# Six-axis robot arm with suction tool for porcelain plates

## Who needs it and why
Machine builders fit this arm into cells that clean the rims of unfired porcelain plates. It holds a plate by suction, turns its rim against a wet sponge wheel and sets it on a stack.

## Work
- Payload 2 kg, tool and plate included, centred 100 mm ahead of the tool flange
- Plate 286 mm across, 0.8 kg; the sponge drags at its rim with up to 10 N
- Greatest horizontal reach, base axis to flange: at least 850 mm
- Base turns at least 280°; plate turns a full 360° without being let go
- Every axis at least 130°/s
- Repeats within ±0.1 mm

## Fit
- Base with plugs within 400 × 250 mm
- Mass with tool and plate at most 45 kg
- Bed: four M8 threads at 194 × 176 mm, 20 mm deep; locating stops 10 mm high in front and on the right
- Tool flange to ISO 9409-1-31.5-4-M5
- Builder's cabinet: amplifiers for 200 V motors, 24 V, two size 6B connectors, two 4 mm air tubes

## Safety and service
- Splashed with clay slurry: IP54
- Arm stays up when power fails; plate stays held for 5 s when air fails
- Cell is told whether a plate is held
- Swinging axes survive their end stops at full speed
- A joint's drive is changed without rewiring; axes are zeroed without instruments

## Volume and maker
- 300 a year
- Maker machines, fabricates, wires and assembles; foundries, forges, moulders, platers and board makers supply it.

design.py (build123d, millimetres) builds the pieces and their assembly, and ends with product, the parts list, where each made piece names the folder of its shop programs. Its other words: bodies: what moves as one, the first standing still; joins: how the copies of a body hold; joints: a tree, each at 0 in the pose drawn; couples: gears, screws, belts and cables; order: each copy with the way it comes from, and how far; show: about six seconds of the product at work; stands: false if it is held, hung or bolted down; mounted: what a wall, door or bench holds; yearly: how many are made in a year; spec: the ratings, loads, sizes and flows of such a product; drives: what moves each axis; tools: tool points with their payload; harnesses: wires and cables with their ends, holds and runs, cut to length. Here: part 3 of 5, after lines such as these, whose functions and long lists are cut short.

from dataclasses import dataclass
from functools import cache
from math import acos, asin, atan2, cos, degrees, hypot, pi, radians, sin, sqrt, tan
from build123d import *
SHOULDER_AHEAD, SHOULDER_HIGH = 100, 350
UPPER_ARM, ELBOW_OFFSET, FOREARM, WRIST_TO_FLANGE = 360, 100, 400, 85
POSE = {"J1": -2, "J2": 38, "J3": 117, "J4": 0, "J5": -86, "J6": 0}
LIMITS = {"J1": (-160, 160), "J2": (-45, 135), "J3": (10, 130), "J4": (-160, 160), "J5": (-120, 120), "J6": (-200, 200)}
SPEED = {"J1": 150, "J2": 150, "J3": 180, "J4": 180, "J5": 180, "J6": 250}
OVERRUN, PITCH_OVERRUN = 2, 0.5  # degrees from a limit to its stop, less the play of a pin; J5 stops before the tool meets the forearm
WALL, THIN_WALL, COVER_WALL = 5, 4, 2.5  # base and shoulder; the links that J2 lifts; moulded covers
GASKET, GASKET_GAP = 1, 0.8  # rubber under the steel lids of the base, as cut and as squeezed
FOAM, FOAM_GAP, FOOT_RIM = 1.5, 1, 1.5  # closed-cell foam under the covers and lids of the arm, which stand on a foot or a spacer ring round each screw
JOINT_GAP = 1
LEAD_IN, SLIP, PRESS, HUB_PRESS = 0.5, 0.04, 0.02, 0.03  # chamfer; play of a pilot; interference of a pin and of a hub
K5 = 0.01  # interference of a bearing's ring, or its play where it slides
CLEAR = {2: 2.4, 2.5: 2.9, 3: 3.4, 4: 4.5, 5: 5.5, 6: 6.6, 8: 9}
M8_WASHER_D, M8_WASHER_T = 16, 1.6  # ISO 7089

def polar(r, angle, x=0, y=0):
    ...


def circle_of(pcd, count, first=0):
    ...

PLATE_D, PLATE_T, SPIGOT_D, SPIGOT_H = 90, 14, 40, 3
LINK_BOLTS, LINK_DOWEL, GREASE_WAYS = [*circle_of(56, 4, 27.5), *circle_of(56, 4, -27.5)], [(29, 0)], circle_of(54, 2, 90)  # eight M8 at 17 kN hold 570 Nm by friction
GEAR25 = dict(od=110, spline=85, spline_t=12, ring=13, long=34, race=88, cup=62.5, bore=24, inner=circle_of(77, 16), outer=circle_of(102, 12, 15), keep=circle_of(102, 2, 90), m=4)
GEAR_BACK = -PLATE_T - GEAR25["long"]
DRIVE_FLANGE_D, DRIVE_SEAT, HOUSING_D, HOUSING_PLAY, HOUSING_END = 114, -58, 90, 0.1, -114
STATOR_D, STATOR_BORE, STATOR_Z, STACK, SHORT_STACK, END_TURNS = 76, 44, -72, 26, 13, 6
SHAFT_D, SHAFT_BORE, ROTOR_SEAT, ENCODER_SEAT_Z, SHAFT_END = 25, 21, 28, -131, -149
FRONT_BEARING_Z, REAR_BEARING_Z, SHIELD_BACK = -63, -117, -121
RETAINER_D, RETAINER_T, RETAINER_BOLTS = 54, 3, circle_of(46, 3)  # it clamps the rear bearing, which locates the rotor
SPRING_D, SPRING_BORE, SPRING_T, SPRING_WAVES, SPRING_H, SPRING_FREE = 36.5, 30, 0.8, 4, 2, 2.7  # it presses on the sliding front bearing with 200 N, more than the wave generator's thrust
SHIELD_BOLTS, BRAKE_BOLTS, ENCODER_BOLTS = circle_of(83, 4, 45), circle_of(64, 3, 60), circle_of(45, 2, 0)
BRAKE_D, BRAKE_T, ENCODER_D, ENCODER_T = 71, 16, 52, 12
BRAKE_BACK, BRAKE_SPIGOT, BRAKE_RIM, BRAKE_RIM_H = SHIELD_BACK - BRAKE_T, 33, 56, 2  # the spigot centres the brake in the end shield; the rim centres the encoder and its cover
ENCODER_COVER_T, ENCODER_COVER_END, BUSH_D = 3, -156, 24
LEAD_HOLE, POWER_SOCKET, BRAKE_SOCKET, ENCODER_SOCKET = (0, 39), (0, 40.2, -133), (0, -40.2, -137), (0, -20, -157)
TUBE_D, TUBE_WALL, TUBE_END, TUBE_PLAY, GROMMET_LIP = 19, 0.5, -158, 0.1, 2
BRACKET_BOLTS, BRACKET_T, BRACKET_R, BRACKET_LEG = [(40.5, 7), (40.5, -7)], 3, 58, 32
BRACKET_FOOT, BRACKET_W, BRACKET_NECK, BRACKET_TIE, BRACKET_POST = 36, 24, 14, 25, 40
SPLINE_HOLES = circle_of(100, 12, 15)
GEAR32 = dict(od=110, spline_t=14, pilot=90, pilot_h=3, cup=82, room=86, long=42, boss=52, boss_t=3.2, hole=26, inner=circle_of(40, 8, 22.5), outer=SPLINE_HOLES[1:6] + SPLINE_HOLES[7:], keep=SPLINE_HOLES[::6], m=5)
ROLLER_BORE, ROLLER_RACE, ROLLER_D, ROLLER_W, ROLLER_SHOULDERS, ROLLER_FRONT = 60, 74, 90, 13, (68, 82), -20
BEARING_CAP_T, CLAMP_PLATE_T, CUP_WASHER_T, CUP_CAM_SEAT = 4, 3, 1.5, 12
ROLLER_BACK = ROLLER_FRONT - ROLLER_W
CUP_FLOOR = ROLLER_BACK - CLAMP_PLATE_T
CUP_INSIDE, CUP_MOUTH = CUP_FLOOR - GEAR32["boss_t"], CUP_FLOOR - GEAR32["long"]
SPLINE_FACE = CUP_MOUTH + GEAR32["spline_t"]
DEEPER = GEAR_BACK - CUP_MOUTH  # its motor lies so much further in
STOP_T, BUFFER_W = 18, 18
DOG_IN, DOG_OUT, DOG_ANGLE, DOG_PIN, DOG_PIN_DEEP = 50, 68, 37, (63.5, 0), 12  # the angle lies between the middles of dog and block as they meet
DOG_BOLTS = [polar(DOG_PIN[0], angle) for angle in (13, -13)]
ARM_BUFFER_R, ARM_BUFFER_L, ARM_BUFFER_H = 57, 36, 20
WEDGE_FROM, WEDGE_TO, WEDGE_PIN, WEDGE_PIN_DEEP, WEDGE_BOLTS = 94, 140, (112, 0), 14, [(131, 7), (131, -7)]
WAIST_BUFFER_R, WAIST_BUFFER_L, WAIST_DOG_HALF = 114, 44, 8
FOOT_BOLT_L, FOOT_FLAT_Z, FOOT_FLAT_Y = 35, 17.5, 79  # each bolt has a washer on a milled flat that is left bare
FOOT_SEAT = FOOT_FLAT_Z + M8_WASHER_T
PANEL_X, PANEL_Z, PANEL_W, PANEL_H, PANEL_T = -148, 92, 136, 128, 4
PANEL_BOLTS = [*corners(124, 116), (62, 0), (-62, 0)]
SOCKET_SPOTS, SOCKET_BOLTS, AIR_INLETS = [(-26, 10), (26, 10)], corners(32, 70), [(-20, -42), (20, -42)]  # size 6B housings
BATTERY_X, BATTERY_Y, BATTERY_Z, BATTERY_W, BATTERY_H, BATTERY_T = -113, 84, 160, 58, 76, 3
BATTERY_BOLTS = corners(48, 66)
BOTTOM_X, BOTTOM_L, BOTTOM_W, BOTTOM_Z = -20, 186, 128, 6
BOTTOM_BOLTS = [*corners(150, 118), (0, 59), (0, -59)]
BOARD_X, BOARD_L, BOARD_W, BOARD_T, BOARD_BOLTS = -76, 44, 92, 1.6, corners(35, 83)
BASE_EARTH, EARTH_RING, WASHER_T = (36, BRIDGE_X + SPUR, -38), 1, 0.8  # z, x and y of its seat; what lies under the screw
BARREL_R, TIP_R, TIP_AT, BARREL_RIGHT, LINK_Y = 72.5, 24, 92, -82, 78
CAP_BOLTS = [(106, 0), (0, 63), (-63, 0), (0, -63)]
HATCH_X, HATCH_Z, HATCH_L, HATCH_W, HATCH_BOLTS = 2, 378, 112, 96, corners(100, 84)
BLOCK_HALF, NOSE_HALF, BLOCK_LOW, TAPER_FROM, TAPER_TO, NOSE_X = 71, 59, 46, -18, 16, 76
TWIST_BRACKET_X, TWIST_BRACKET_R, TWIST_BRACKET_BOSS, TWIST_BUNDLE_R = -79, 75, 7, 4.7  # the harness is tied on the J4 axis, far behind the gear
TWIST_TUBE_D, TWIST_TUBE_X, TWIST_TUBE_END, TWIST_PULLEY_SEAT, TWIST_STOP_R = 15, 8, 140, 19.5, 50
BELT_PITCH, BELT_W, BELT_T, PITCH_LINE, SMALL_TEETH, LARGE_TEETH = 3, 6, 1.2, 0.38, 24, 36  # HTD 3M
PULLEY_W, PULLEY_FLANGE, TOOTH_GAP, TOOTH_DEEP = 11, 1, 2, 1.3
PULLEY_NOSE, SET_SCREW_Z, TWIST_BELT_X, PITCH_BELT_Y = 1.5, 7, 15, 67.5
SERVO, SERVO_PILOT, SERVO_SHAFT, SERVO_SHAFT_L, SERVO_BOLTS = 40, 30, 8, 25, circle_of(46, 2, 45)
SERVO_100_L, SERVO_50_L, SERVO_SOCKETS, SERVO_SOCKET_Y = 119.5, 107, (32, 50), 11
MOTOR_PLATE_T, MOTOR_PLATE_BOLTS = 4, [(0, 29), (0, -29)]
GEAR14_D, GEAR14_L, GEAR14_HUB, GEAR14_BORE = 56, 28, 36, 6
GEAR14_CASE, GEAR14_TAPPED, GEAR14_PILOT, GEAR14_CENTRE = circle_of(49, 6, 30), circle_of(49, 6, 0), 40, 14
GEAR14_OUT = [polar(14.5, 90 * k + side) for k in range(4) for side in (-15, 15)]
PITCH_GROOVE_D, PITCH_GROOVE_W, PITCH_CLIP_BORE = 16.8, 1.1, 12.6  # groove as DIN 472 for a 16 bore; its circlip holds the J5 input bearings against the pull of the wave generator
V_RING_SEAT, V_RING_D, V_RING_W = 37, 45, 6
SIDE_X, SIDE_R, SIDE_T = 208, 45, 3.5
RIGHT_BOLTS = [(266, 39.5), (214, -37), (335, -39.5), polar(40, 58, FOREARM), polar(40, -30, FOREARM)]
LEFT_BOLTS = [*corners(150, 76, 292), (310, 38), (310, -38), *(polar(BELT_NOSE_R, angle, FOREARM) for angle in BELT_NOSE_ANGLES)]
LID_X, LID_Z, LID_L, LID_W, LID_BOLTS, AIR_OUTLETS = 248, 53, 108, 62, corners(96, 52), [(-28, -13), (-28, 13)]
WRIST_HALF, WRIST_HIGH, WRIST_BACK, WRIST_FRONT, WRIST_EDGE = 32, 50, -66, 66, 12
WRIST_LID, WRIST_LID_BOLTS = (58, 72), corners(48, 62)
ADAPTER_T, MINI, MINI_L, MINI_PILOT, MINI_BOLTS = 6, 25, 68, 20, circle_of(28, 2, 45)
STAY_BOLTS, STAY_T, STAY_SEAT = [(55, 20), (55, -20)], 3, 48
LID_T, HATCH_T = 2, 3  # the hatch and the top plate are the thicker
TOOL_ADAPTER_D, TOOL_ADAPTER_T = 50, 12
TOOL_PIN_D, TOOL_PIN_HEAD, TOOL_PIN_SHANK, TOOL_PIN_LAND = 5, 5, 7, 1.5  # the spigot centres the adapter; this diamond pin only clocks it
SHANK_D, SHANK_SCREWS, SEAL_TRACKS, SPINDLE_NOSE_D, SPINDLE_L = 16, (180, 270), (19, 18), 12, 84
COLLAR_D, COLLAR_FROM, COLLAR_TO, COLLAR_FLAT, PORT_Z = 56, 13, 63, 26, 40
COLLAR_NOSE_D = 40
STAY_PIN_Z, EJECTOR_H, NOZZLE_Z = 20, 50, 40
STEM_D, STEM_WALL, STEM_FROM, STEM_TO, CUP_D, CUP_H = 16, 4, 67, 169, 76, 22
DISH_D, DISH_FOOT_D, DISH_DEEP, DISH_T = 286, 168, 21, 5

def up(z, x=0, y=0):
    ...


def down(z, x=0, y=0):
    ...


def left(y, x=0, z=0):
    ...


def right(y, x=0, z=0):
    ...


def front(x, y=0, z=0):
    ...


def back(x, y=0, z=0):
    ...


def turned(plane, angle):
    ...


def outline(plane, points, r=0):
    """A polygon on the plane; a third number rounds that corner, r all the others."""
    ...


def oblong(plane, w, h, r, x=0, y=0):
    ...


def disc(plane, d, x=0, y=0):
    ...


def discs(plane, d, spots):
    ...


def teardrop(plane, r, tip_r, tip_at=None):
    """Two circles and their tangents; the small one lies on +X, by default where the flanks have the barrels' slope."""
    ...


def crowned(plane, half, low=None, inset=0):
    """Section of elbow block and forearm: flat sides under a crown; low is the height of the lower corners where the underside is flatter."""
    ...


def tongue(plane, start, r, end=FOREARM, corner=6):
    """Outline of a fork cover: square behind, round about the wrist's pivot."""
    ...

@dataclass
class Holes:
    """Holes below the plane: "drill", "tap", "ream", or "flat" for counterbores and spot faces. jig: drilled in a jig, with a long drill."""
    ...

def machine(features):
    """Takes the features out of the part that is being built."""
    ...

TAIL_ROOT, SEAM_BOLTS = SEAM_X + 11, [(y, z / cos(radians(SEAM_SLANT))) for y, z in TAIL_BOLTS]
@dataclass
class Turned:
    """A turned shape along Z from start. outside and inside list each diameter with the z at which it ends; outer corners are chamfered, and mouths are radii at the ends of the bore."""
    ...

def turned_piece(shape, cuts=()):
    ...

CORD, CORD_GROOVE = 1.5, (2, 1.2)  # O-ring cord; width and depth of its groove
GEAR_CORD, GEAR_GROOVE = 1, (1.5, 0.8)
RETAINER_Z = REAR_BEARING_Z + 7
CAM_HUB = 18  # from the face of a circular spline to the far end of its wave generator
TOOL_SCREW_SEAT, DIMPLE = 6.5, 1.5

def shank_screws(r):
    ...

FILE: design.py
# Each step is smaller than the one behind it, so that no ring or lip passes over a seal's track, the cross hole or the groove
SPINDLE = Turned(-3, [(SHANK_D - PRESS, TOOL_ADAPTER_T), (22.4, COLLAR_FROM), (20 + K5, COLLAR_FROM + 7), (SEAL_TRACKS[0], COLLAR_FROM + 14), (SEAL_TRACKS[1], COLLAR_TO - 7.5),
                      (17 + K5, STEM_FROM), (SPINDLE_NOSE_D - 0.1, SPINDLE_L)])
CIRCLIP_GROOVE = (16.2, COLLAR_TO, 1.1)  # DIN 471 for a 17 shaft: diameter, z, width
SPINDLE_CUTS = [
    *[Holes("dimple", side, [(0, 0)], 6.5, DIMPLE, "flat") for side in shank_screws(SHANK_D / 2)],
    Holes("air way", up(SPINDLE_L), [(0, 0)], 6, SPINDLE_L - PORT_Z + 3, jig=True),
    Holes("cross hole", front(SEAL_TRACKS[1] / 2 + 0.1, 0, PORT_Z), [(0, 0)], 4, SEAL_TRACKS[1] + 1, jig=True),
]


def make_tool_spindle():
    d, z, width = CIRCLIP_GROOVE
    with BuildPart() as spindle:
        revolve(SPINDLE.section())
        revolve(oblong(Plane.XZ, 2, width, 0, d / 2 + 1, z + width / 2), mode=Mode.SUBTRACT)
        machine(SPINDLE_CUTS)
    return spindle.part

COLLAR = Turned(COLLAR_FROM, [(COLLAR_D, PORT_Z + 10), (COLLAR_NOSE_D, COLLAR_TO)], [(32 - K5, COLLAR_FROM + 7), (SEAL_TRACKS[0] + 8, COLLAR_FROM + 12), (24, COLLAR_TO - 12), (SEAL_TRACKS[1] + 8, COLLAR_TO - 7), (30 - K5, COLLAR_TO)])
VACUUM_PORT, BLOW_PORT, DRAIN_PORT = left(COLLAR_FLAT, 0, PORT_Z), front(COLLAR_FLAT, 0, PORT_Z), right(-COLLAR_FLAT, 0, PORT_Z - 9)
COLLAR_CUTS = [
    *[cut for port in (VACUUM_PORT, BLOW_PORT, DRAIN_PORT) for cut in (Holes("seat of the port", port.offset(2), [(0, 0)], 17, 2, "flat"), Holes("port", port, [(0, 0)], 6, 9, "tap"), Holes("air way", port, [(0, 0)], 5, 16))],
    Holes("stay pin", left(COLLAR_D / 2, 0, STAY_PIN_Z), [(0, 0)], 6 - PRESS, 8, "ream"),
]


def make_swivel_collar():
    return turned_piece(COLLAR, COLLAR_CUTS)


def tube(d, wall, start, end, cuts=()):
    with BuildPart() as piece:
        with BuildSketch(up(start)):
            Circle(d / 2)
            Circle(d / 2 - wall, mode=Mode.SUBTRACT)
        extrude(amount=end - start)
        machine(cuts)
    return piece.part


def make_cable_tube():
    return tube(TUBE_D, TUBE_WALL, TUBE_END, 0)


def make_j2_cable_tube():
    return tube(TUBE_D, TUBE_WALL, TUBE_END - DEEPER, 0)


def make_j4_cable_tube():
    return tube(TWIST_TUBE_D, TUBE_WALL, TWIST_TUBE_X, TWIST_TUBE_END)


STEM_CUTS = [Holes("socket of the spindle", down(STEM_FROM), [(0, 0)], SPINDLE_NOSE_D, SPINDLE_L - STEM_FROM + 1, jig=True), Holes("thread of the cup", up(STEM_TO), [(0, 0)], 10, 16, "tap", jig=True)]


def make_tool_stem():
    return tube(STEM_D, STEM_WALL, STEM_FROM, STEM_TO, STEM_CUTS)


@dataclass
class Teeth:
    """The round-bottomed gaps of a timing pulley, from the plane down; a tooth stands on X, where the set screw goes in."""
    name: str
    plane: Plane
    count: int
    d: float
    length: float
    width: float = TOOTH_GAP
    depth: float = TOOTH_DEEP

    def solids(self):
        gap = Solid.extrude(teardrop(up(0, self.d / 2 - self.depth + self.width / 2), self.width / 2, self.width / 2, 2), (0, 0, -self.length))
        return [[gap.moved(turned(self.plane, 360 * (k + 0.5) / self.count).location) for k in range(self.count)]]


def pulley_d(teeth):
    return round(teeth * BELT_PITCH / pi - 2 * PITCH_LINE, 2)


def pulley(teeth, bore, nose):
    rim = PULLEY_NOSE + PULLEY_FLANGE
    shape = Turned(0, [(nose, PULLEY_NOSE), (round(pulley_d(teeth) + 4), rim), (pulley_d(teeth), PULLEY_W)], [(bore, PULLEY_W)], 0.3)
    return shape, [Teeth("HTD 3M teeth", up(PULLEY_W), teeth, pulley_d(teeth), PULLEY_W - rim)]


SMALL_PULLEY, SMALL_PULLEY_CUTS = pulley(SMALL_TEETH, SERVO_SHAFT, 10.4)
SMALL_PULLEY_CUTS.append(Holes("set screw", front(pulley_d(SMALL_TEETH) / 2, 0, SET_SCREW_Z), [(0, 0)], 3, 8.5, "tap", jig=True))
LARGE_PULLEY, LARGE_PULLEY_CUTS = pulley(LARGE_TEETH, TWIST_PULLEY_SEAT, 28)


def make_small_pulley():
    return turned_piece(SMALL_PULLEY, SMALL_PULLEY_CUTS)


def make_large_pulley():
    return turned_piece(LARGE_PULLEY, LARGE_PULLEY_CUTS)


# ---------------------------------------------------------------- Sheet pieces and gaskets

def lid(w, h, thick, bolts, m, openings=(), cuts=(), corner=5):
    with BuildPart() as plate:
        with BuildSketch():
            RectangleRounded(w, h, corner)
            with Locations(*bolts):
                Circle(CLEAR[m] / 2, mode=Mode.SUBTRACT)
            for opening in openings:
                add(opening, mode=Mode.SUBTRACT)
        extrude(amount=thick)
        machine(cuts)
    return plate.part


UNION_HOLE, HOLDER_BOLTS = 12.2, [(0, 14), (0, -14)]
PANEL_CUTS = [Holes("socket screws", up(PANEL_T), [(x + u, y + v) for x, y in SOCKET_SPOTS for u, v in SOCKET_BOLTS], 4, PANEL_T + 2, "tap", jig=True),
              Holes("earth screw", up(PANEL_T), [(0, -42)], 4, PANEL_T + 2, "tap", jig=True)]
BATTERY_COVER_CUTS = [Holes("holder screws", up(BATTERY_T), HOLDER_BOLTS, 3, BATTERY_T + 2, "tap", jig=True)]
MOTOR_PLATE_CUTS = [Holes("motor screws", up(MOTOR_PLATE_T), SERVO_BOLTS, 4, MOTOR_PLATE_T + 2, "tap", jig=True)]


def make_connector_panel():
    return lid(PANEL_W, PANEL_H, PANEL_T, PANEL_BOLTS, 4, [*(oblong(Plane.XY, 35, 48, 2, *spot) for spot in SOCKET_SPOTS), *discs(Plane.XY, UNION_HOLE, AIR_INLETS)], PANEL_CUTS)


def make_bottom_plate():
    return lid(BOTTOM_L, BOTTOM_W, LID_T, BOTTOM_BOLTS, 4, discs(up(0, BOARD_X - BOTTOM_X), 4.2, BOARD_BOLTS), corner=10)


def make_battery_cover():
    return lid(BATTERY_W, BATTERY_H, BATTERY_T, BATTERY_BOLTS, 3, cuts=BATTERY_COVER_CUTS)


def make_shoulder_hatch():
    return lid(HATCH_L, HATCH_W, HATCH_T, HATCH_BOLTS, 4)


def make_top_plate():
    return lid(LID_L, LID_W, HATCH_T, LID_BOLTS, 3, discs(Plane.XY, UNION_HOLE, AIR_OUTLETS), corner=3)


def make_wrist_lid():
    return lid(*WRIST_LID, LID_T, WRIST_LID_BOLTS, 3)


def flat_ring(d, bore, thick, bolts=(), m=None, cuts=()):
    with BuildPart() as ring:
        with BuildSketch():
            Circle(d / 2)
            Circle(bore / 2, mode=Mode.SUBTRACT)
            if bolts:
                with Locations(*bolts):
                    Circle(CLEAR[m] / 2, mode=Mode.SUBTRACT)
        extrude(amount=thick)
        machine(cuts)
    return ring.part


RETAINER_CUTS = [Holes("retainer screws", up(RETAINER_T), RETAINER_BOLTS, 3, RETAINER_T + 2, "tap", jig=True)]


def make_bearing_retainer():
    return flat_ring(RETAINER_D, BRAKE_SPIGOT, RETAINER_T, cuts=RETAINER_CUTS)


def make_j2_bearing_cap():
    return flat_ring(DRIVE_FLANGE_D - 2, ROLLER_SHOULDERS[1], BEARING_CAP_T, SPLINE_HOLES, 5)


def make_j2_clamp_plate():
    with BuildPart() as plate:
        add(flat_ring(ROLLER_SHOULDERS[0], GEAR32["hole"] + 0.4, CLAMP_PLATE_T, GEAR32["inner"], 8))
        extrude(discs(Plane.XY, 5, GREASE_WAYS), CLAMP_PLATE_T, mode=Mode.SUBTRACT)
    return plate.part


def make_flexspline_washer():
    return flat_ring(GEAR32["boss"], GEAR32["hole"] + 0.4, CUP_WASHER_T, GEAR32["inner"], 8)


def make_motor_plate():
    ear = MOTOR_PLATE_BOLTS[0][1] + 6.5
    with BuildPart() as plate:
        with BuildSketch():
            add(outline(Plane.XY, [(i * x, j * y) for i, j in ((1, 1), (-1, 1), (-1, -1), (1, -1)) for x, y in [(21, 21), (6, ear)][::i * j]], 4))
            Circle(SERVO_PILOT / 2 + 0.1, mode=Mode.SUBTRACT)
            with Locations(*MOTOR_PLATE_BOLTS):
                SlotCenterToCenter(3, CLEAR[4], mode=Mode.SUBTRACT)  # the belt is tensioned in these
        extrude(amount=MOTOR_PLATE_T)
        machine(MOTOR_PLATE_CUTS)
    return plate.part


def make_swivel_stay():
    pin = WRIST_TO_FLANGE + STAY_PIN_Z
    half = [(STAY_BOLTS[0][0] - 8, 27), (WRIST_FRONT, 27), (pin + 8, 11)]
    with BuildPart() as stay:
        with BuildSketch():
            add(outline(Plane.XY, half + [(x, -y) for x, y in half[::-1]], 4))
            with Locations(*STAY_BOLTS):
                Circle(CLEAR[4] / 2, mode=Mode.SUBTRACT)
            with Locations((pin + 5, 0)):
                SlotCenterToCenter(14, 6.3, mode=Mode.SUBTRACT)
        extrude(amount=STAY_T)
    return stay.part


def bracket_outline(length, tie):
    """The bracket unfolded: its foot, and a strip with two notches for the cable tie."""
    half = [(BRACKET_FOOT, BRACKET_W / 2, 2), (45, BRACKET_W / 2, 2), (50, BRACKET_NECK / 2, 2), (length, BRACKET_NECK / 2, 2 * bool(tie))]
    with BuildSketch() as flat:
        add(outline(Plane.XY, half + [(x, -y, r) for x, y, r in half[::-1]]))
        add(discs(Plane.XY, CLEAR[3], BRACKET_BOLTS), mode=Mode.SUBTRACT)
        if tie:
            add(discs(Plane.XY, 4, [(tie, BRACKET_NECK / 2 + 1), (tie, -BRACKET_NECK / 2 - 1)]), mode=Mode.SUBTRACT)
    return flat.face()


def cable_bracket(reach):
    bend = reach - 2 * BRACKET_T
    with BuildPart() as bracket:
        extrude(bracket_outline(bend, None), BRACKET_T)
        revolve(oblong(front(bend), BRACKET_NECK, BRACKET_T, 0, 0, BRACKET_T / 2), Axis((bend, 0, 2 * BRACKET_T), (0, -1, 0)), 90)
        half = BRACKET_NECK / 2
        extrude(outline(front(reach - BRACKET_T), [(-half, 2 * BRACKET_T), (half, 2 * BRACKET_T), (half, BRACKET_LEG, 2), (-half, BRACKET_LEG, 2)]), BRACKET_T)
        extrude(discs(front(bend), 4, [(half + 1, BRACKET_TIE), (-half - 1, BRACKET_TIE)]), 3 * BRACKET_T, mode=Mode.SUBTRACT)
    return bracket.part


def make_cable_bracket():
    return cable_bracket(BRACKET_R)


def make_j4_cable_bracket():
    return cable_bracket(TWIST_BRACKET_R)


STOP_DOG_CUTS = [Holes("screw holes", up(STOP_T), DOG_BOLTS, CLEAR[5], STOP_T + 0.5, jig=True), Holes("hole of the dowel and the mastering pin", up(STOP_T), [DOG_PIN], 6.03, STOP_T + 0.5, "ream", jig=True)]


def make_stop_dog():
    inner, outer = (DOG_ANGLE - degrees(asin(ARM_BUFFER_L / 2 / r)) for r in (DOG_IN, DOG_OUT))  # its ends meet the buffers squarely
    with BuildPart() as dog:
        with BuildSketch() as plan:
            with BuildLine():
                for r, half in ((DOG_IN, inner), (DOG_OUT, outer)):
                    ThreePointArc(polar(r, -half), (r, 0), polar(r, half))
                for side in (1, -1):
                    Line(polar(DOG_IN, side * inner), polar(DOG_OUT, side * outer))
            make_face()
            fillet(plan.vertices(), 2)
        extrude(amount=STOP_T)
        machine(STOP_DOG_CUTS)
    return dog.part


WEDGE_ANGLE, WEDGE_SEAT = 180 - LIMITS["J1"][1] - OVERRUN, STOP_T - 6.5
STOP_WEDGE_CUTS = [Holes("counterbores", up(STOP_T), WEDGE_BOLTS, 11, STOP_T - WEDGE_SEAT, "flat"), Holes("screw holes", up(STOP_T), WEDGE_BOLTS, CLEAR[6], STOP_T + 0.5),
                   Holes("hole of the dowel and the mastering pin", up(STOP_T), [WEDGE_PIN], 8.03, STOP_T + 0.2, "ream")]


def wedge_blank():
    half = [(x, (x * sin(radians(WEDGE_ANGLE)) - WAIST_DOG_HALF - BUFFER_W) / cos(radians(WEDGE_ANGLE))) for x in (WEDGE_FROM, WEDGE_TO)]
    with BuildPart() as blank:
        extrude(outline(Plane.XY, half + [(x, -y) for x, y in half[::-1]], 2), STOP_T)
    return blank.part


def make_stop_wedge():
    with BuildPart() as wedge:
        add(wedge_blank())
        machine(STOP_WEDGE_CUTS)
    return wedge.part


def gasket(outer, inner, bolts, m, thick=GASKET, foot=0):
    with BuildPart() as seal:
        with BuildSketch():
            add(outer)
            add(inner, mode=Mode.SUBTRACT)
            add(discs(Plane.XY, CLEAR[m] + 7 + foot, bolts))
            add(outer, mode=Mode.INTERSECT)
            add(discs(Plane.XY, CLEAR[m] + (2 * foot + 0.5 if foot else 0.2), bolts), mode=Mode.SUBTRACT)
        extrude(amount=thick)
    return seal.part


def foam_gasket(outer, inner, bolts, m):
    return gasket(outer, inner, bolts, m, FOAM, FOOT_RIM)


def frame_gasket(w, h, rim, bolts, m, corner=5, thick=GASKET, foot=0):
    return gasket(oblong(Plane.XY, w, h, corner), oblong(Plane.XY, w - 2 * rim, h - 2 * rim, 3), bolts, m, thick, foot)


def foam_frame(w, h, rim, bolts, m, corner=5):
    """Its holes take the spacer rings, which are twice as wide as their screws."""
    return frame_gasket(w, h, rim, bolts, m, corner, FOAM, m - CLEAR[m] / 2)


def make_cap_gasket():
    return foam_gasket(teardrop(Plane.XY, BARREL_R, TIP_R), teardrop(Plane.XY, BARREL_R - WALL, TIP_R - 9, TIP_AT + 1), CAP_BOLTS, 5)


def make_elbow_gasket():
    return foam_gasket(*(crowned(Plane.XY, BLOCK_HALF, BLOCK_LOW - ELBOW_OFFSET, inset) for inset in (0, WALL + 1)), SEAM_BOLTS, 4)


def make_motor_cover_gasket():
    return foam_gasket(tongue(Plane.XY, SIDE_X, SIDE_R), tongue(Plane.XY, SIDE_X + 20, SIDE_R - 9), RIGHT_BOLTS, 3)


def make_belt_cover_gasket():
    return foam_gasket(tongue(Plane.XY, SIDE_X, SIDE_R), tongue(Plane.XY, SIDE_X + 20, SIDE_R - 6), LEFT_BOLTS, 3)


def make_panel_gasket():
    return frame_gasket(PANEL_W, PANEL_H, 9, PANEL_BOLTS, 4)


def make_bottom_gasket():
    return frame_gasket(BOTTOM_L, BOTTOM_W, 8, BOTTOM_BOLTS, 4, 10)


def make_battery_gasket():
    return frame_gasket(BATTERY_W, BATTERY_H, 6, BATTERY_BOLTS, 3)


def make_hatch_gasket():
    return foam_frame(HATCH_L, HATCH_W, 8, HATCH_BOLTS, 4)


def make_top_gasket():
    return foam_frame(LID_L, LID_W, 7, LID_BOLTS, 3, 3)


def make_wrist_gasket():
    return foam_frame(*WRIST_LID, 6, WRIST_LID_BOLTS, 3)


def make_junction_board():
    with BuildPart() as board:
        with BuildSketch():
            Rectangle(BOARD_L, BOARD_W)
            with Locations(*BOARD_BOLTS):
                Circle(1.6, mode=Mode.SUBTRACT)
        extrude(amount=BOARD_T)
    return board.part


# ---------------------------------------------------------------- Bought parts, to their catalogue sizes

def rings(*steps, holes=(), blocks=()):
    """Rings (outside, bore, from, to) as one part, with blocks (w, h, x, y, from, to) added and holes (d, spots, from, to) taken out."""
    with BuildPart() as part:
        for d, bore, start, end in steps:
            revolve(outline(Plane.XZ, [(bore / 2, start), (d / 2, start), (d / 2, end), (bore / 2, end)]))
        for w, h, x, y, start, end in blocks:
            extrude(oblong(up(start), w, h, 0, x, y), end - start)
        for d, spots, start, end in holes:
            extrude(discs(up(start), d, spots), end - start, mode=Mode.SUBTRACT)
    return part.part


def hexagon(plane, across):
    return outline(plane, circle_of(across / cos(pi / 6), 6))


CAP_HEAD = {2.5: (4.5, 2), 3: (5.5, 2.5), 4: (7, 3), 5: (8.5, 4), 6: (10, 5), 8: (13, 6)}  # ISO 4762: head, key
BUTTON_HEAD = {3: (5.7, 1.65, 2), 4: (7.6, 2.2, 2.5)}  # ISO 7380: head, height, key


def make_cap_screw(m, length):
    head, key = CAP_HEAD[m]
    with BuildPart() as screw:
        revolve(Turned(-length, [(m, 0), (head, m)], edge=0.1 * m).section())
        extrude(hexagon(up(m), key), -0.55 * m, mode=Mode.SUBTRACT)
    return screw.part


def make_button_screw(m, length):
    head, high, key = BUTTON_HEAD[m]
    with BuildPart() as screw:
        revolve(outline(Plane.XZ, [(0, -length), (m / 2, -length), (m / 2, 0), (head / 2, 0), (head / 2, 0.2 * high), (0.36 * head, 0.8 * high, high), (0.22 * head, high), (0, high)]))
        extrude(hexagon(up(high), key), -0.7 * high, mode=Mode.SUBTRACT)
    return screw.part


def make_set_screw(m, length):
    with BuildPart() as screw:
        revolve(Turned(-length, [(m, 0)], edge=0.1 * m).section())
        extrude(hexagon(up(0), m / 2), -0.4 * length, mode=Mode.SUBTRACT)
    return screw.part


def make_dowel(d, length):
    return turned_piece(Turned(0, [(d, length)], edge=0.1 * d))


def make_diamond_pin():
    """The round shank stands on z = 0; the head under it bears on two lands that lie along Y."""
    r, land = TOOL_PIN_D / 2, TOOL_PIN_LAND / 2
    tip = sqrt(r**2 - land**2) + land / tan(radians(30))
    with BuildPart() as pin:
        revolve(Turned(-TOOL_PIN_HEAD, [(TOOL_PIN_D - K5, 0), (TOOL_PIN_D, TOOL_PIN_SHANK)]).section())
        with BuildSketch():
            Circle(TOOL_PIN_D)
            add(outline(Plane.XY, [(tip * tan(radians(30)), 0), (0, tip), (-tip * tan(radians(30)), 0), (0, -tip)]), mode=Mode.SUBTRACT)
        extrude(amount=-TOOL_PIN_HEAD, mode=Mode.SUBTRACT)
    return pin.part


def make_washer(outside, bore=4.3, thick=WASHER_T):
    return rings((outside, bore, 0, thick))


def make_wave_spring():
    """Two nested turns at their free height, drawn as one."""
    swing = (SPRING_FREE - SPRING_T) / 2
    angles = range(0, 360, 60 // SPRING_WAVES)
    rims = [Edge.make_spline([(*polar(d / 2, a), (SPRING_H - SPRING_T) / 2 + swing * cos(radians(SPRING_WAVES * a))) for a in angles], periodic=True) for d in (SPRING_BORE, SPRING_D)]
    with BuildPart() as spring:
        add(Solid.extrude(Face.make_surface_from_curves(*rims), (0, 0, SPRING_T)))
    return spring.part


def make_bracket_post():
    with BuildPart() as post:
        extrude(hexagon(up(0), 5.5), BRACKET_POST)
        revolve(Turned(-8, [(3, 1)], edge=0.3).section())
        extrude(disc(up(BRACKET_POST), 3), -7, mode=Mode.SUBTRACT)
    return post.part


BEARINGS = {6805: (25, 28.8, 37, 7), 6804: (20, 23.8, 32, 7), 6903: (17, 21.2, 30, 7), 688: (8, 10.6, 16, 5)}  # bore, inner ring, outside, width


def make_inner_ring(number):
    bore, ring, _, width = BEARINGS[number]
    return rings((ring, bore, 0, width))


def make_outer_ring(number):
    _, ring, outside, width = BEARINGS[number]
    return turned_piece(Turned(0, [(outside, width)], [(ring + 0.5, width)], 0.3))


def make_lip_seal(shaft, outside, wide=4):
    r, rim, wall = shaft / 2, outside / 2, wide / 4
    with BuildPart() as seal:
        revolve(outline(Plane.XZ, [(rim, 0), (rim, wide), (rim - wall, wide), (rim - wall, wall), (r + wall + 0.4, wall), (r + wall, wide - 0.5), (r - 0.1, wide - wall), (r + 0.5, 0)]))
    return seal.part


def make_v_ring():
    """Its back lies at z = 0; it is stretched over its seat, and its lip is drawn a little into the face that it runs on."""
    seat, rim = V_RING_SEAT / 2 - 0.4, V_RING_D / 2
    with BuildPart() as ring:
        revolve(outline(Plane.XZ, [(seat, 0), (rim - 1, 0), (rim, -3.4), (seat + 1.4, -3.4), (rim, 0.4 - V_RING_W), (rim - 0.4, -0.2 - V_RING_W), (seat, -3.6)]))
    return ring.part


def make_o_ring(bore, cord=CORD):
    with BuildPart() as ring:
        Torus((bore + cord) / 2, cord / 2)
    return ring.part


def gear_groove(gear, k, z):
    """Takes the groove of the gear's own O-ring, if it has one, out of the face at z."""
    if "o_rings" in gear:
        revolve(oblong(Plane.XZ, GEAR_GROOVE[0], 2 * GEAR_GROOVE[1], 0, (gear["o_rings"][k] + GEAR_CORD) / 2, z), mode=Mode.SUBTRACT)


def make_circular_spline(gear):
    with BuildPart() as spline:
        add(rings((gear["spline"], gear["cup"] + 0.4, -gear["spline_t"], 0), holes=[(gear["m"], gear["inner"], 1 - gear["spline_t"], 0)]))
        gear_groove(gear, 0, 0)
    return spline.part


def roller_band(race, z, play):
    """Section of the crossed rollers, as one band."""
    return outline(Plane.XZ, [polar(3 + play, angle, race / 2, z) for angle in range(0, 360, 90)])


def roller_track(gear, play):
    return roller_band(gear["race"], (3 - gear["long"] - gear["ring"]) / 2, play)


def make_roller_inner_ring(gear):
    with BuildPart() as ring:
        add(rings((gear["race"], gear["cup"] + 3, 3.5 - gear["long"], -gear["spline_t"])))
        revolve(roller_track(gear, 0))
    return ring.part


def make_roller_outer_ring(gear):
    with BuildPart() as ring:
        add(rings((gear["od"], gear["race"] + 0.1, 3 - gear["long"], -gear["ring"]), holes=[(CLEAR[gear["m"]], gear["outer"] + gear["keep"], -gear["long"], 0)]))
        revolve(roller_track(gear, 0.07), mode=Mode.SUBTRACT)
    return ring.part


def make_flexspline(gear):
    cup, back_z = gear["cup"], -gear["long"]
    with BuildPart() as flexspline:
        add(rings((gear["od"], gear["race"] + 1, back_z, back_z + 3), (gear["race"] + 2, cup - 1.2, back_z + 1.5, back_z + 2.2), (cup, cup - 1.2, back_z + 1.5, -1),
                  holes=[(CLEAR[gear["m"]], gear["outer"] + gear["keep"], back_z, 0)]))
        gear_groove(gear, 1, back_z)
    return flexspline.part


def make_wave_generator(gear):
    return rings((gear["cup"] - 1.4, gear["bore"], -gear["spline_t"] + 1, -2), (gear["bore"] + 9, gear["bore"], -CAM_HUB, -3))


CUP_CAM_END = CUP_MOUTH + 2 + CAM_HUB


def make_j2_circular_spline():
    teeth = GEAR32["cup"] + 0.4
    return rings((GEAR32["od"], teeth, CUP_MOUTH, SPLINE_FACE), (GEAR32["pilot"], teeth, CUP_MOUTH, SPLINE_FACE + GEAR32["pilot_h"]), holes=[(CLEAR[5], SPLINE_HOLES, CUP_MOUTH, SPLINE_FACE)])


def make_j2_flexspline():
    cup, hole = GEAR32["cup"], GEAR32["hole"]
    return rings((GEAR32["boss"], hole, CUP_INSIDE, CUP_FLOOR), (cup, hole, CUP_FLOOR - 2.7, CUP_FLOOR - 2), (cup, cup - 1.2, CUP_MOUTH + 1, CUP_FLOOR - 2), holes=[(CLEAR[8], GEAR32["inner"], CUP_INSIDE, CUP_FLOOR)])


def make_j2_wave_generator():
    """Its solid hub is bored to order, for the shaft and a seal."""
    start = CUP_CAM_END - CAM_HUB
    return rings((GEAR32["cup"] - 1.4, GEAR25["bore"], start, SPLINE_FACE - 1), (40, GEAR25["bore"], start, CUP_CAM_END), holes=[(32, [(0, 0)], start + CUP_CAM_SEAT, CUP_CAM_END)])


def make_j2_inner_ring():
    with BuildPart() as ring:
        add(rings((ROLLER_RACE, ROLLER_BORE, ROLLER_BACK, ROLLER_FRONT)))
        revolve(roller_band(ROLLER_RACE, ROLLER_BACK + ROLLER_W / 2, 0))
    return ring.part


def make_j2_outer_ring():
    with BuildPart() as ring:
        add(rings((ROLLER_D, ROLLER_RACE + 0.1, ROLLER_BACK, ROLLER_FRONT)))
        revolve(roller_band(ROLLER_RACE, ROLLER_BACK + ROLLER_W / 2, 0.07), mode=Mode.SUBTRACT)
    return ring.part


def make_wrist_gear_case():
    return rings((GEAR14_D - PRESS, GEAR14_HUB + 0.1, 1.6 - GEAR14_L, -2), (GEAR14_D - PRESS, GEAR14_PILOT, -GEAR14_L, -20),
                 holes=[(CLEAR[3], GEAR14_CASE, -GEAR14_L, 0), (3, GEAR14_TAPPED, -GEAR14_L, 7 - GEAR14_L)])


def make_wrist_gear_flexspline():
    return rings((GEAR14_HUB - PRESS, 0, -12, 0), (GEAR14_HUB - 0.4, GEAR14_HUB - 1.4, 2 - GEAR14_L, -11), holes=[(3, GEAR14_OUT, -7, 0), (GEAR14_CENTRE, [(0, 0)], -3, 0)])


def make_wrist_gear_wave_generator():
    return rings((GEAR14_HUB - 1.6, GEAR14_BORE, 2.5 - GEAR14_L, -20), (14, GEAR14_BORE, 1 - GEAR14_L, -16))


def with_sockets(part, *sockets):
    """The part with sockets (mouth, w, h, depth) for plugs of that size."""
    with BuildPart() as unit:
        add(part)
        for mouth, w, h, depth in sockets:
            extrude(oblong(mouth, w + 1.8, h + 1.8, 0), -depth - 2.5)
            extrude(oblong(mouth, w + 0.2, h + 0.2, 0), -depth, mode=Mode.SUBTRACT)
    return unit.part


MICRO_FIT_4, MICRO_FIT_6, XH_2, GH_4, GH_6 = (6.9, 6.9, 6), (9.9, 6.9, 6), (7.3, 5.7, 5), (6.3, 4.2, 4), (8.8, 4.2, 4)
POWER_MOUTH, BRAKE_MOUTH, ENCODER_MOUTH = (down(z, x, y) for x, y, z in (POWER_SOCKET, BRAKE_SOCKET, ENCODER_SOCKET))


def make_stator(stack):
    back_z = STATOR_Z - stack
    return with_sockets(rings((STATOR_D, STATOR_BORE, back_z, STATOR_Z), (STATOR_D - 6, STATOR_BORE + 4, back_z - END_TURNS, STATOR_Z + END_TURNS),
                              blocks=[(6, 2, 0, 36.8, POWER_SOCKET[2] + 7, back_z)]), (POWER_MOUTH, *MICRO_FIT_4))


def make_rotor(stack):
    return rings((STATOR_BORE - 1, ROTOR_SEAT, STATOR_Z - stack, STATOR_Z))


def make_brake_field():
    return with_sockets(rings((BRAKE_D, 34, BRAKE_BACK, SHIELD_BACK - 4.2), (BRAKE_D, 52, SHIELD_BACK - 5, SHIELD_BACK), (BRAKE_D, 29, SHIELD_BACK - 1.8, SHIELD_BACK),
                              (BRAKE_SPIGOT - PRESS, 29, SHIELD_BACK, SHIELD_BACK + 2.5), (BRAKE_RIM, ENCODER_D + PRESS, BRAKE_BACK - BRAKE_RIM_H, BRAKE_BACK), blocks=[(8, 3, 0, -35.7, BRAKE_BACK, BRAKE_BACK + 7)],
                              holes=[(CLEAR[3], BRAKE_BOLTS, BRAKE_BACK, SHIELD_BACK), (3, ENCODER_BOLTS, BRAKE_BACK, BRAKE_BACK + 6)]), (BRAKE_MOUTH, *XH_2))


def make_brake_disc():
    return rings((50, 24, SHIELD_BACK - 4, SHIELD_BACK - 2), (28, 24, SHIELD_BACK - 8, REAR_BEARING_Z))


def make_encoder_head():
    back_z = BRAKE_BACK - ENCODER_T
    return with_sockets(rings((ENCODER_D, 39, back_z, BRAKE_BACK), (ENCODER_D, 25, back_z, back_z + 4), blocks=[(10, 5, *ENCODER_SOCKET[:2], back_z - 2, back_z)],
                              holes=[(CLEAR[3], ENCODER_BOLTS, back_z, BRAKE_BACK)]), (ENCODER_MOUTH, *GH_6))


def make_encoder_disc():
    return rings((38, 23.5, BRAKE_BACK - 7, BRAKE_BACK - 6), (28, 23.5, BRAKE_BACK - 7, ENCODER_SEAT_Z))


SERVO_FLANGE = 6


def servo_mouths(length):
    """The encoder's and the power socket of a 40 mm servo motor."""
    return [back(-SERVO / 2 - depth, SERVO_SOCKET_Y, z - length) for z, depth in zip(SERVO_SOCKETS, (6, 8))]


def make_servo_motor(length):
    with BuildPart() as motor:
        extrude(oblong(up(0), SERVO, SERVO, 4), -length)
        for x, y in SERVO_BOLTS:
            extrude(oblong(up(-SERVO_FLANGE), 16, 16, 4, x * 1.23, y * 1.23), -length, mode=Mode.SUBTRACT)
        extrude(discs(up(0), CLEAR[4], SERVO_BOLTS), -SERVO_FLANGE, mode=Mode.SUBTRACT)
        extrude(disc(up(0), SERVO_PILOT), 2.5)
        extrude(disc(up(2.5), SERVO_SHAFT + 0.1), -23, mode=Mode.SUBTRACT)
    encoder, power = servo_mouths(length)
    return with_sockets(motor.part, (encoder, *GH_6), (power, *MICRO_FIT_6))


def make_servo_shaft():
    with BuildPart() as shaft:
        extrude(disc(up(-20), SERVO_SHAFT), 20 + SERVO_SHAFT_L)
        extrude(oblong(up(8), 2, SERVO_SHAFT, 0, SERVO_SHAFT / 2 + 0.5), SERVO_SHAFT_L, mode=Mode.SUBTRACT)
    return shaft.part


MINI_ENCODER_MOUTH, MINI_POWER_MOUTH = down(-MINI_L - 6, 0, 7), down(-MINI_L - 8, 0, -6)


def make_j6_motor():
    with BuildPart() as motor:
        extrude(oblong(up(0), MINI, MINI, 3), -MINI_L)
        extrude(disc(up(0), MINI_PILOT), 2)
        extrude(discs(up(0), 2.5, MINI_BOLTS), -6, mode=Mode.SUBTRACT)
        extrude(disc(up(2), GEAR14_BORE + 0.1), -17.5, mode=Mode.SUBTRACT)
    return with_sockets(motor.part, (MINI_ENCODER_MOUTH, *GH_6), (MINI_POWER_MOUTH, *MICRO_FIT_4))


def make_j6_motor_shaft():
    return rings((GEAR14_BORE - SLIP, 0, -15, 18))


def make_buffer(w, length, h):
    with BuildPart() as block:
        extrude(oblong(Plane.XY, w, length, 1), h)
    return block.part


def make_tube_grommet(d):
    """It is stretched over a cable tube's end, which lies at z = 0; its lip keeps the harness off the steel."""
    bore, grip, rim = d / 2 - TUBE_WALL - 0.05, d / 2 - 0.25, d / 2 + 1.5
    with BuildPart() as grommet:
        revolve(outline(Plane.XZ, [(bore, 0), (bore, -GROMMET_LIP, 1.2), (rim, -GROMMET_LIP, 0.6), (rim, 4), (grip, 4), (grip, 0)]))
    return grommet.part


TIE_MOUNT_H = 7


def make_tie_mount():
    with BuildPart() as mount:
        extrude(oblong(up(0), 15, 9.5, 2), TIE_MOUNT_H)
        extrude(oblong(Plane.XZ, 5, 2, 0, 0, 4.5), 5, both=True, mode=Mode.SUBTRACT)
        extrude(disc(up(2), 6.2), TIE_MOUNT_H, mode=Mode.SUBTRACT)
        extrude(disc(up(0), CLEAR[3]), 2, mode=Mode.SUBTRACT)
    return mount.part


SOCKET_FLANGE, SOCKET_H, SOCKET_BACK, HOOD_H, GLAND_H = 4, 22, -12, 46, 18


def make_panel_socket():
    with BuildPart() as socket:
        extrude(oblong(up(0), 43, 80, 4), SOCKET_FLANGE)
        extrude(oblong(up(0), 43, 60, 4), SOCKET_H)
        extrude(oblong(up(0), 34, 46, 2), SOCKET_BACK)
        extrude(oblong(up(SOCKET_H), 34.2, 46.2, 2), -12, mode=Mode.SUBTRACT)
        extrude(discs(up(0), CLEAR[4], SOCKET_BOLTS), SOCKET_FLANGE, mode=Mode.SUBTRACT)
    return socket.part


def make_cable_hood():
    with BuildPart() as hood:
        extrude(oblong(up(0), 43, 60, 6), HOOD_H, taper=3)
        fillet(hood.edges().group_by(Axis.Z)[-1], 3)
        extrude(oblong(up(0), 34, 46, 2), -12)
        extrude(hexagon(up(HOOD_H), 24), GLAND_H - 8)
        extrude(disc(up(HOOD_H), 20), GLAND_H)
    return hood.part


UNION_OUT, UNION_IN, NUT_T = 20, -14, 6

def fitting(across, body, high, m, thread, bore):
    with BuildPart() as part:
        extrude(hexagon(up(0), across), 7)
        revolve(Turned(-thread, [(m, 1), (body, high - 3), (0.65 * body, high)]).section())
        if bore:
            extrude(disc(up(-thread), bore), thread + high, mode=Mode.SUBTRACT)
    return part.part


def make_air_union():
    return fitting(19, 16, UNION_OUT, 12, -UNION_IN, 4)


def make_air_fitting():
    return fitting(12, 10, UNION_OUT, 6, 6, 4)


def make_drain_plug():
    return fitting(14, 13, 12, 6, 6, 0)


def make_grease_nipple(head):
    with BuildPart() as nipple:
        extrude(head, 3)
        revolve(Turned(-6, [(6, 1)]).section())
        revolve(outline(Plane.XZ, [(0, 1), (1, 1), (2.8, 3), (0, 3)]), mode=Mode.SUBTRACT)
    return nipple.part


SWITCH_H = 20
SWITCH_MOUTH = back(-12, 0, SWITCH_H / 2)


def make_sensing_union():
    with BuildPart() as union:
        add(make_air_union())
        extrude(disc(up(UNION_IN), 6), 7, mode=Mode.SUBTRACT)
    return union.part


def make_vacuum_switch():
    return with_sockets(rings((6, 0, -6, 0), blocks=[(16, 14, 0, 0, 0, SWITCH_H)], holes=[(3, [(0, 0)], -6, SWITCH_H), (6, [(0, 0)], SWITCH_H - 7, SWITCH_H)]), (SWITCH_MOUTH, *GH_4))


def make_union_nut():
    with BuildPart() as nut:
        extrude(hexagon(up(0), 18), NUT_T)
        extrude(disc(up(0), 12), NUT_T, mode=Mode.SUBTRACT)
    return nut.part


EJECTOR_INLET = front(17, 0, NOZZLE_Z)


def make_ejector():
    exhaust = up(EJECTOR_H + 6, 0, -16)
    with BuildPart() as ejector:
        add(fitting(14, 12, EJECTOR_H - 18, 6, 6, 0))
        extrude(oblong(up(EJECTOR_H), 20, 32, 3, 0, -8), -22)
        for mouth, deep in ((EJECTOR_INLET, 20), (exhaust, 19)):
            extrude(disc(mouth, 10), -8)
            extrude(disc(mouth, 4), -deep, mode=Mode.SUBTRACT)
        extrude(disc(up(-6), 3), NOZZLE_Z + 6, mode=Mode.SUBTRACT)
        extrude(disc(right(0, 0, NOZZLE_Z), 2), 16, mode=Mode.SUBTRACT)
    return ejector.part


def make_suction_cup():
    lip = CUP_D / 2
    with BuildPart() as cup:
        revolve(outline(Plane.XZ, [(3, -12), (5, -12), (5, 0), (12, 0), (12, 8), (20, 10, 6), (lip, CUP_H - 1.5), (lip, CUP_H + 0.2), (lip - 3, CUP_H + 0.2), (18, 14, 6), (3, 13)]))
    return cup.part


def make_circlip():
    with BuildPart() as clip:
        add(rings((20.8, CIRCLIP_GROOVE[0], 0, 1)))
        extrude(oblong(up(0), 8, 3, 0, 10), 1, mode=Mode.SUBTRACT)
    return clip.part


def make_j5_circlip():
    """Its lugs point outward, so its bore clears the shaft; they are left off."""
    with BuildPart() as clip:
        add(rings((PITCH_GROOVE_D, PITCH_CLIP_BORE, 0, 1)))
        extrude(oblong(up(0), 8, 4, 0, PITCH_GROOVE_D / 2), 1, mode=Mode.SUBTRACT)
    return clip.part


CELL_D, CELL_L, CELL_X, HOLDER_FLOOR, HOLDER_L, HOLDER_H = 14.3, 50.3, 8, 2, 57, 11.5


def make_battery_holder():
    with BuildPart() as holder:
        extrude(oblong(up(0), 33, HOLDER_L, 2), HOLDER_H)
        for x in (CELL_X, -CELL_X):
            extrude(disc(right(0, x, HOLDER_FLOOR + CELL_D / 2), CELL_D), CELL_L / 2, both=True, mode=Mode.SUBTRACT)
        extrude(discs(up(HOLDER_FLOOR), 6.2, HOLDER_BOLTS), 13, mode=Mode.SUBTRACT)
        extrude(discs(up(0), CLEAR[3], HOLDER_BOLTS), HOLDER_FLOOR, mode=Mode.SUBTRACT)
    return holder.part


def make_cell():
    return rings((CELL_D, 0, 0, CELL_L - 1.2), (5.1, 0, 1, CELL_L))


def make_porcelain_plate():
    rim, foot = DISH_D / 2, DISH_FOOT_D / 2
    with BuildPart() as dish:
        revolve(outline(Plane.XZ, [(0, 0), (foot - 2, 0, 20), (foot + 14, -10, 12), (rim, -DISH_DEEP - 1, 1.5), (rim, 3 - DISH_DEEP, 1.5), (foot + 17, DISH_T - 11, 14),
                                   (foot + 3, DISH_T - 2, 3), (foot + 1, DISH_T + 3, 1.5), (foot - 4, DISH_T + 3, 1.5), (foot - 7, DISH_T, 3), (0, DISH_T)]))
    return dish.part


# ---------------------------------------------------------------- Where everything stands, in the order of assembly
# Every screw is set with a locking compound, which also seals the threads that pass through a wall; unions and panel sockets have flat seals of their own. None of this is drawn

BASE = Pos(0, 0, FOOT_BOLT_L - FOOT_SEAT) * Rot(0, 0, -90)  # on the plate of the machine's bed, which the foot bolts go through
SHOULDER = BASE * Rot(0, 0, POSE["J1"])
ARM = SHOULDER * Pos(SHOULDER_AHEAD, 0, SHOULDER_HIGH) * Rot(0, POSE["J2"] - 90, 0)
ELBOW = ARM * Pos(UPPER_ARM, 0, 0) * Rot(0, POSE["J3"], 0)
FORE = ELBOW * Pos(0, 0, ELBOW_OFFSET) * Rot(POSE["J4"], 0, 0)
WRIST = FORE * Pos(FOREARM, 0, 0) * Rot(0, POSE["J5"], 0)
TOOL = WRIST * Rot(POSE["J6"], 0, 0) * front(WRIST_TO_FLANGE).location
OVER = Rot(180, 0, 0)
FOAM_GASKETS = ["Cap gasket", "Elbow gasket", "Motor cover gasket", "Belt cover gasket", "Hatch gasket", "Top gasket", "Wrist gasket"]

PLACES, EARTHS, BODIES, JOINS, JOINTS, COUPLES, DRIVES, ORDER = {}, {}, {"base": []}, [], [], [], [], []


def on(frame, plane, z=0):
    return frame * plane.location * Pos(0, 0, z)


def lift(at, z):
    return at * Pos(0, 0, z)


def point(at, x=0, y=0, z=0):
    return [round(v, 3) for v in (at * Pos(x, y, z)).position]


def toward(at, x=0, y=0, z=1):
    return [round(v, 6) for v in (at * Pos(x, y, z)).position - at.position]


def copy_of(piece, body, at):
    PLACES.setdefault(piece, []).append(at)
    name = f"{piece}-{len(PLACES[piece])}"
    BODIES.setdefault(body, []).append(name)
    return name


def step(steps, names, at, travel):
    """They come in along the Z of at, from that far up it (down it, if negative)."""
    steps.append({"put": names, **({"from": toward(at, z=1 if travel > 0 else -1), "travel": abs(travel)} if travel else {})})
    return names


def put(steps, piece, body, at, travel=0, **joins):
    name, = step(steps, [copy_of(piece, body, at)], at, travel)
    JOINS.extend([name, other, how] for how, other in joins.items())
    return name


def put_all(steps, piece, body, at, spots, travel=70):
    return step(steps, [copy_of(piece, body, at * Pos(*spot)) for spot in spots], at, travel)


def put_group(steps, name, group, at, travel):
    steps.append({"group": name, "steps": group})
    step(steps, ["@" + name], at, travel)


def put_bearing(steps, number, at, travel, shaft, housing):
    """shaft and housing: (body, copy); a ring slides in its seat if no copy is named."""
    names = step(steps, [copy_of(f"Bearing {number} {ring} ring", body, at) for ring, (body, _) in (("inner", shaft), ("outer", housing))], at, travel)
    JOINS.extend([name, seat, "press"] for name, (_, seat) in zip(names, (shaft, housing)) if seat)


def put_gasket(piece, body, seat):
    thick, gap = (FOAM, FOAM_GAP) if piece in FOAM_GASKETS else (GASKET, GASKET_GAP)
    put(ORDER, piece, body, lift(seat, (gap - thick) / 2), 100)
    return lift(seat, gap)


def put_cover(piece, seal, body, seat, screw, spots, grip):
    at = put_gasket(seal, body, seat) if seal else seat
    put(ORDER, piece, body, at, 100)
    put_all(ORDER, screw, body, lift(at, grip), spots)


def hinge(name, parent, body, at):
    limits = {"range": [end - POSE[name] for end in LIMITS[name]]} if name in LIMITS else {}
    JOINTS.append({"name": name, "type": "hinge", "on": parent, "moves": body, "at": point(at), "axis": toward(at), **limits})


def drive(joint, fixed, moving, rated, peak, brake=True):
    DRIVES.append({"joint": joint, "by": [fixed, moving], "rated": rated, "peak": peak, "speed": SPEED[joint], "brake": brake})


def fit_motor(bench, n, home):
    """Both bearings are pressed on the shaft by their inner rings; their outer rings slide into the end shield and the housing."""
    at, rotor, spindle = MOTOR_AT[n], f"J{n} rotor", []
    housing = put(bench, "J2 motor housing" if n == 2 else "Motor housing", home, at)
    stator = put(bench, "J3 stator" if n == 3 else "Stator", home, at, -70, glue=housing)
    put(bench, "Wave spring", home, lift(at, FRONT_BEARING_Z + 7), -90)
    shaft = put(spindle, "J2 rotor shaft" if n == 2 else "Rotor shaft", rotor, at)
    magnets = put(spindle, "J3 rotor" if n == 3 else "Rotor", rotor, at, -90, glue=shaft)
    put_bearing(spindle, 6805, lift(at, FRONT_BEARING_Z), 60, (rotor, shaft), (home, None))
    put(spindle, "Bearing retainer", home, lift(at, RETAINER_Z), -50)
    put_bearing(spindle, 6805, lift(at, REAR_BEARING_Z), -50, (rotor, shaft), (home, None))
    put(spindle, "End shield", home, at, -50)
    put_all(spindle, "Cap screw M3x10", home, on(at, down(REAR_BEARING_Z)), RETAINER_BOLTS)
    put_group(bench, f"J{n} shaft", spindle, at, -170)
    put_all(bench, "Cap screw M3x14", home, on(at, down(SHIELD_BACK)), SHIELD_BOLTS)
    put(bench, "Motor seal", home, lift(at, GEAR_BACK - 4), 60, press=housing)
    put(bench, "J2 housing O-ring" if n == 2 else "Housing O-ring", home, lift(at, GEAR_BACK - CORD_GROOVE[1] / 2), 60)
    return stator, magnets, shaft


def fit_hubs(bench, n, home, shaft, piece, gear):
    """The wave generator is pressed on with the shaft's bare tail on the anvil, and then the brake's hub with its nose on the anvil, so that no force passes through a bearing. The encoder goes on last."""
    at, rotor, support = MOTOR_AT[n], f"J{n} rotor", []
    cam = put(bench, piece, rotor, gear, 60, press=shaft)
    _, brake = step(bench, [copy_of("Brake field", home, at), copy_of("Brake disc", rotor, at)], at, -50)
    _, encoder = step(bench, [copy_of("Encoder head", home, at), copy_of("Encoder disc", rotor, at)], at, -40)
    put_all(bench, "Cap screw M3x16", home, on(at, down(BRAKE_BACK - ENCODER_T)), ENCODER_BOLTS)
    cover = put(support, "Encoder cover", home, at)
    put(support, "Tube bush", home, at, 40, press=cover)
    put_group(bench, f"J{n} encoder cover", support, at, -40)
    put_all(bench, "Cap screw M3x25", home, on(at, down(BRAKE_BACK - ENCODER_COVER_T)), BRAKE_BOLTS)
    JOINS.extend([[brake, shaft, "press"], [encoder, shaft, "glue"]])
    return cam


def fit_output_face(output, link, out, plate, duct):
    put(output, duct, link, out, -70, glue=plate)  # a mandrel holds it on the axis while it bonds
    put(output, "Dowel 6x12", link, out * Pos(*LINK_DOWEL[0], -6), 30, press=plate)
    for piece, spot in zip(("Grease nipple", "Set screw M6x6"), GREASE_WAYS):  # reached under the shoulder's hatch and the arm's cover; the set screw comes out to vent
        put(output, piece, link, out * Pos(*spot), 30)


def fit_hat_gear(bench, n, home, link, out, shaft):
    gear, gear_out, output = lift(DRIVE_AT[n], -PLATE_T), lift(out, -PLATE_T), []
    heads = lift(gear, -GEAR25["ring"])
    _, _, spline, _ = step(bench, [copy_of("Flexspline 25", home, gear), copy_of("Cross roller outer ring 25", home, gear),
                                   copy_of("Circular spline 25", link, gear_out), copy_of("Cross roller inner ring 25", link, gear_out)], gear, 90)
    put_all(bench, "Cap screw M4x30", home, heads, GEAR25["keep"], 90)
    cam = fit_hubs(bench, n, home, shaft, "Wave generator 25", gear)
    plate = put(output, "Output plate", link, out)
    put(output, "Output seal", link, on(out, down(-9)), 30, press=plate)
    fit_output_face(output, link, out, plate, "Cable tube")
    put(output, "Plate O-ring", link, lift(out, CORD_GROOVE[1] / 2 - PLATE_T), -180)
    put_group(bench, f"J{n} output", output, gear, 190)
    put_all(bench, "Cap screw M4x16", link, lift(out, -5), GEAR25["inner"])
    return [cam, spline], heads


def fit_cup_gear(bench, n, home, link, out, shaft):
    face, output = DRIVE_AT[n], []
    heads = lift(face, ROLLER_FRONT + BEARING_CAP_T)
    cam = fit_hubs(bench, n, home, shaft, "Wave generator 32", face)
    put(bench, "Output seal", f"J{n} rotor", lift(face, CUP_CAM_END - 4), 30, press=cam)
    put(bench, "Circular spline 32", home, face, 40)
    put(bench, "J2 spline O-ring", home, lift(face, SPLINE_FACE + GEAR_GROOVE[1] / 2), 30)
    hub = put(output, "J2 output hub", link, out)
    put(output, "J2 bearing cap", home, lift(face, ROLLER_FRONT), -60)
    step(output, [copy_of("Cross roller inner ring 32", link, out), copy_of("Cross roller outer ring 32", home, face)], face, -60)
    put(output, "J2 gear housing", home, face, -60)
    put(output, "J2 clamp plate", link, lift(out, CUP_FLOOR), -60)
    flexspline = put(output, "Flexspline 32", link, out, -60)
    put(output, "Flexspline washer", link, on(out, down(CUP_INSIDE)), 60)
    put_all(output, "Cap screw M8x20", link, on(out, down(CUP_INSIDE), CUP_WASHER_T), GEAR32["inner"])
    fit_output_face(output, link, out, hub, "J2 cable tube")
    put_group(bench, f"J{n} output", output, face, 190)
    put_all(bench, "Cap screw M5x70", home, heads, GEAR32["keep"], 90)
    return [cam, flexspline], heads


def large_drive(steps, n, home, casting, link, out):
    """Builds drive n on the bench and screws it into the casting of home; out is its output face as the link holds it."""
    joint, rotor, bench = f"J{n}", f"J{n} rotor", []
    fit_gear, gear, screw = (fit_cup_gear, GEAR32, "Cap screw M5x80") if n == 2 else (fit_hat_gear, GEAR25, "Cap screw M4x40")
    stator, magnets, shaft = fit_motor(bench, n, home)
    mesh, heads = fit_gear(bench, n, home, link, out, shaft)
    put_group(steps, f"{joint} drive", bench, MOTOR_AT[n], 200)
    put_all(steps, screw, home, heads, gear["outer"], 110)
    put(steps, "Joint seal", home, on(DRIVE_AT[n], down(-JOINT_GAP - LEAD_IN)), -30, press=casting)
    hinge(rotor, home, rotor, lift(MOTOR_AT[n], FRONT_BEARING_Z))
    COUPLES.append({"follows": rotor, "drive": joint, "ratio": {1: 121, 2: -120, 3: -121}[n], "between": mesh, "unit": True})
    # J1 is rated by its gear. J2 and J3 are rated by their motors, 1.27 and 0.64 Nm x 120 x 0.72; J2's gear bears 137 and 353. The amplifiers limit the peaks of J1 and J2.
    drive(joint, stator, magnets, *{1: (87, 217), 2: (109, 250), 3: (55, 165)}[n])


def put_link_screws(body, seat, travel=90):
    put_all(ORDER, "Washer M8", body, seat, LINK_BOLTS, travel)
    put_all(ORDER, "Cap screw M8x25", body, lift(seat, M8_WASHER_T), LINK_BOLTS, travel)


def put_bracket(steps, piece, home, foot):
    put(steps, piece, home, foot, 70)
    put_all(steps, "Cap screw M3x8", home, lift(foot, BRACKET_T), BRACKET_BOLTS)


def put_earth(steps, body, seat):
    """A screw and a toothed washer over the ring of an earth lead, on a face that is left bare."""
    put(steps, "Toothed washer", body, lift(seat, EARTH_RING), 50)
    EARTHS[put(steps, "Earth screw", body, lift(seat, EARTH_RING + WASHER_T), 50)] = seat


def put_tie_mounts(body, at, spots):
    put_all(ORDER, "Tie mount", body, at, spots)
    put_all(ORDER, "Button screw M3x8", body, lift(at, 2), spots)


def put_pulley(steps, body, at, travel):
    name = put(steps, "Small pulley", body, at, travel)
    put(steps, "Set screw M3x5", body, on(at, front(SERVO_SHAFT / 2 - 0.5 + 5, 0, SET_SCREW_Z)), 30)
    return name


def belt_drive(joint, home, at, pulley_at, pulley_way, way, screws_at, belt_at, driven):
    """A servo motor with its plate and pulley, built on the bench; at is its flange."""
    rotor, body, bench = f"{joint} rotor", MOTOR_AT[int(joint[1])], []
    motor, shaft = step(bench, [copy_of(f"{joint} motor", home, body), copy_of(f"{joint} motor shaft", rotor, at)], at, 0)
    step(bench, [copy_of("Motor plate", home, lift(at, MOTOR_PLATE_T) * OVER if joint == "J4" else at)], at, 40)  # turned over at J4, whose motor has its sockets below
    put_all(bench, "Cap screw M4x10", home, on(body, down(-SERVO_FLANGE)), [(x, -y) for x, y in SERVO_BOLTS], 130)
    wheel = put_pulley(bench, rotor, pulley_at, 30 * pulley_way)
    put_group(ORDER, f"{joint} motor", bench, at, 150 * way)
    if joint == "J4":  # its plate is led past the elbow cap's screw bosses
        ORDER[-1] = {"put": ORDER[-1]["put"], "path": [toward(at, z=-35), toward(at, -6, z=0), toward(at, z=-115)]}
    put_all(ORDER, "Washer", home, screws_at, MOTOR_PLATE_BOLTS, 130)
    put_all(ORDER, "Cap screw M4x12", home, lift(screws_at, 0.8), MOTOR_PLATE_BOLTS, 140)
    belt = copy_of(f"{joint} belt", home, belt_at)
    ORDER.append({"put": [belt], "in_place": "wound"})  # the endless belt is slipped over the pulleys, and the motor drawn back in its slots before the screws are tightened
    hinge(rotor, home, rotor, at)
    COUPLES.append({"follows": rotor, "drive": f"{joint} input", "between": [wheel, driven], "belt": belt})
    return motor, shaft
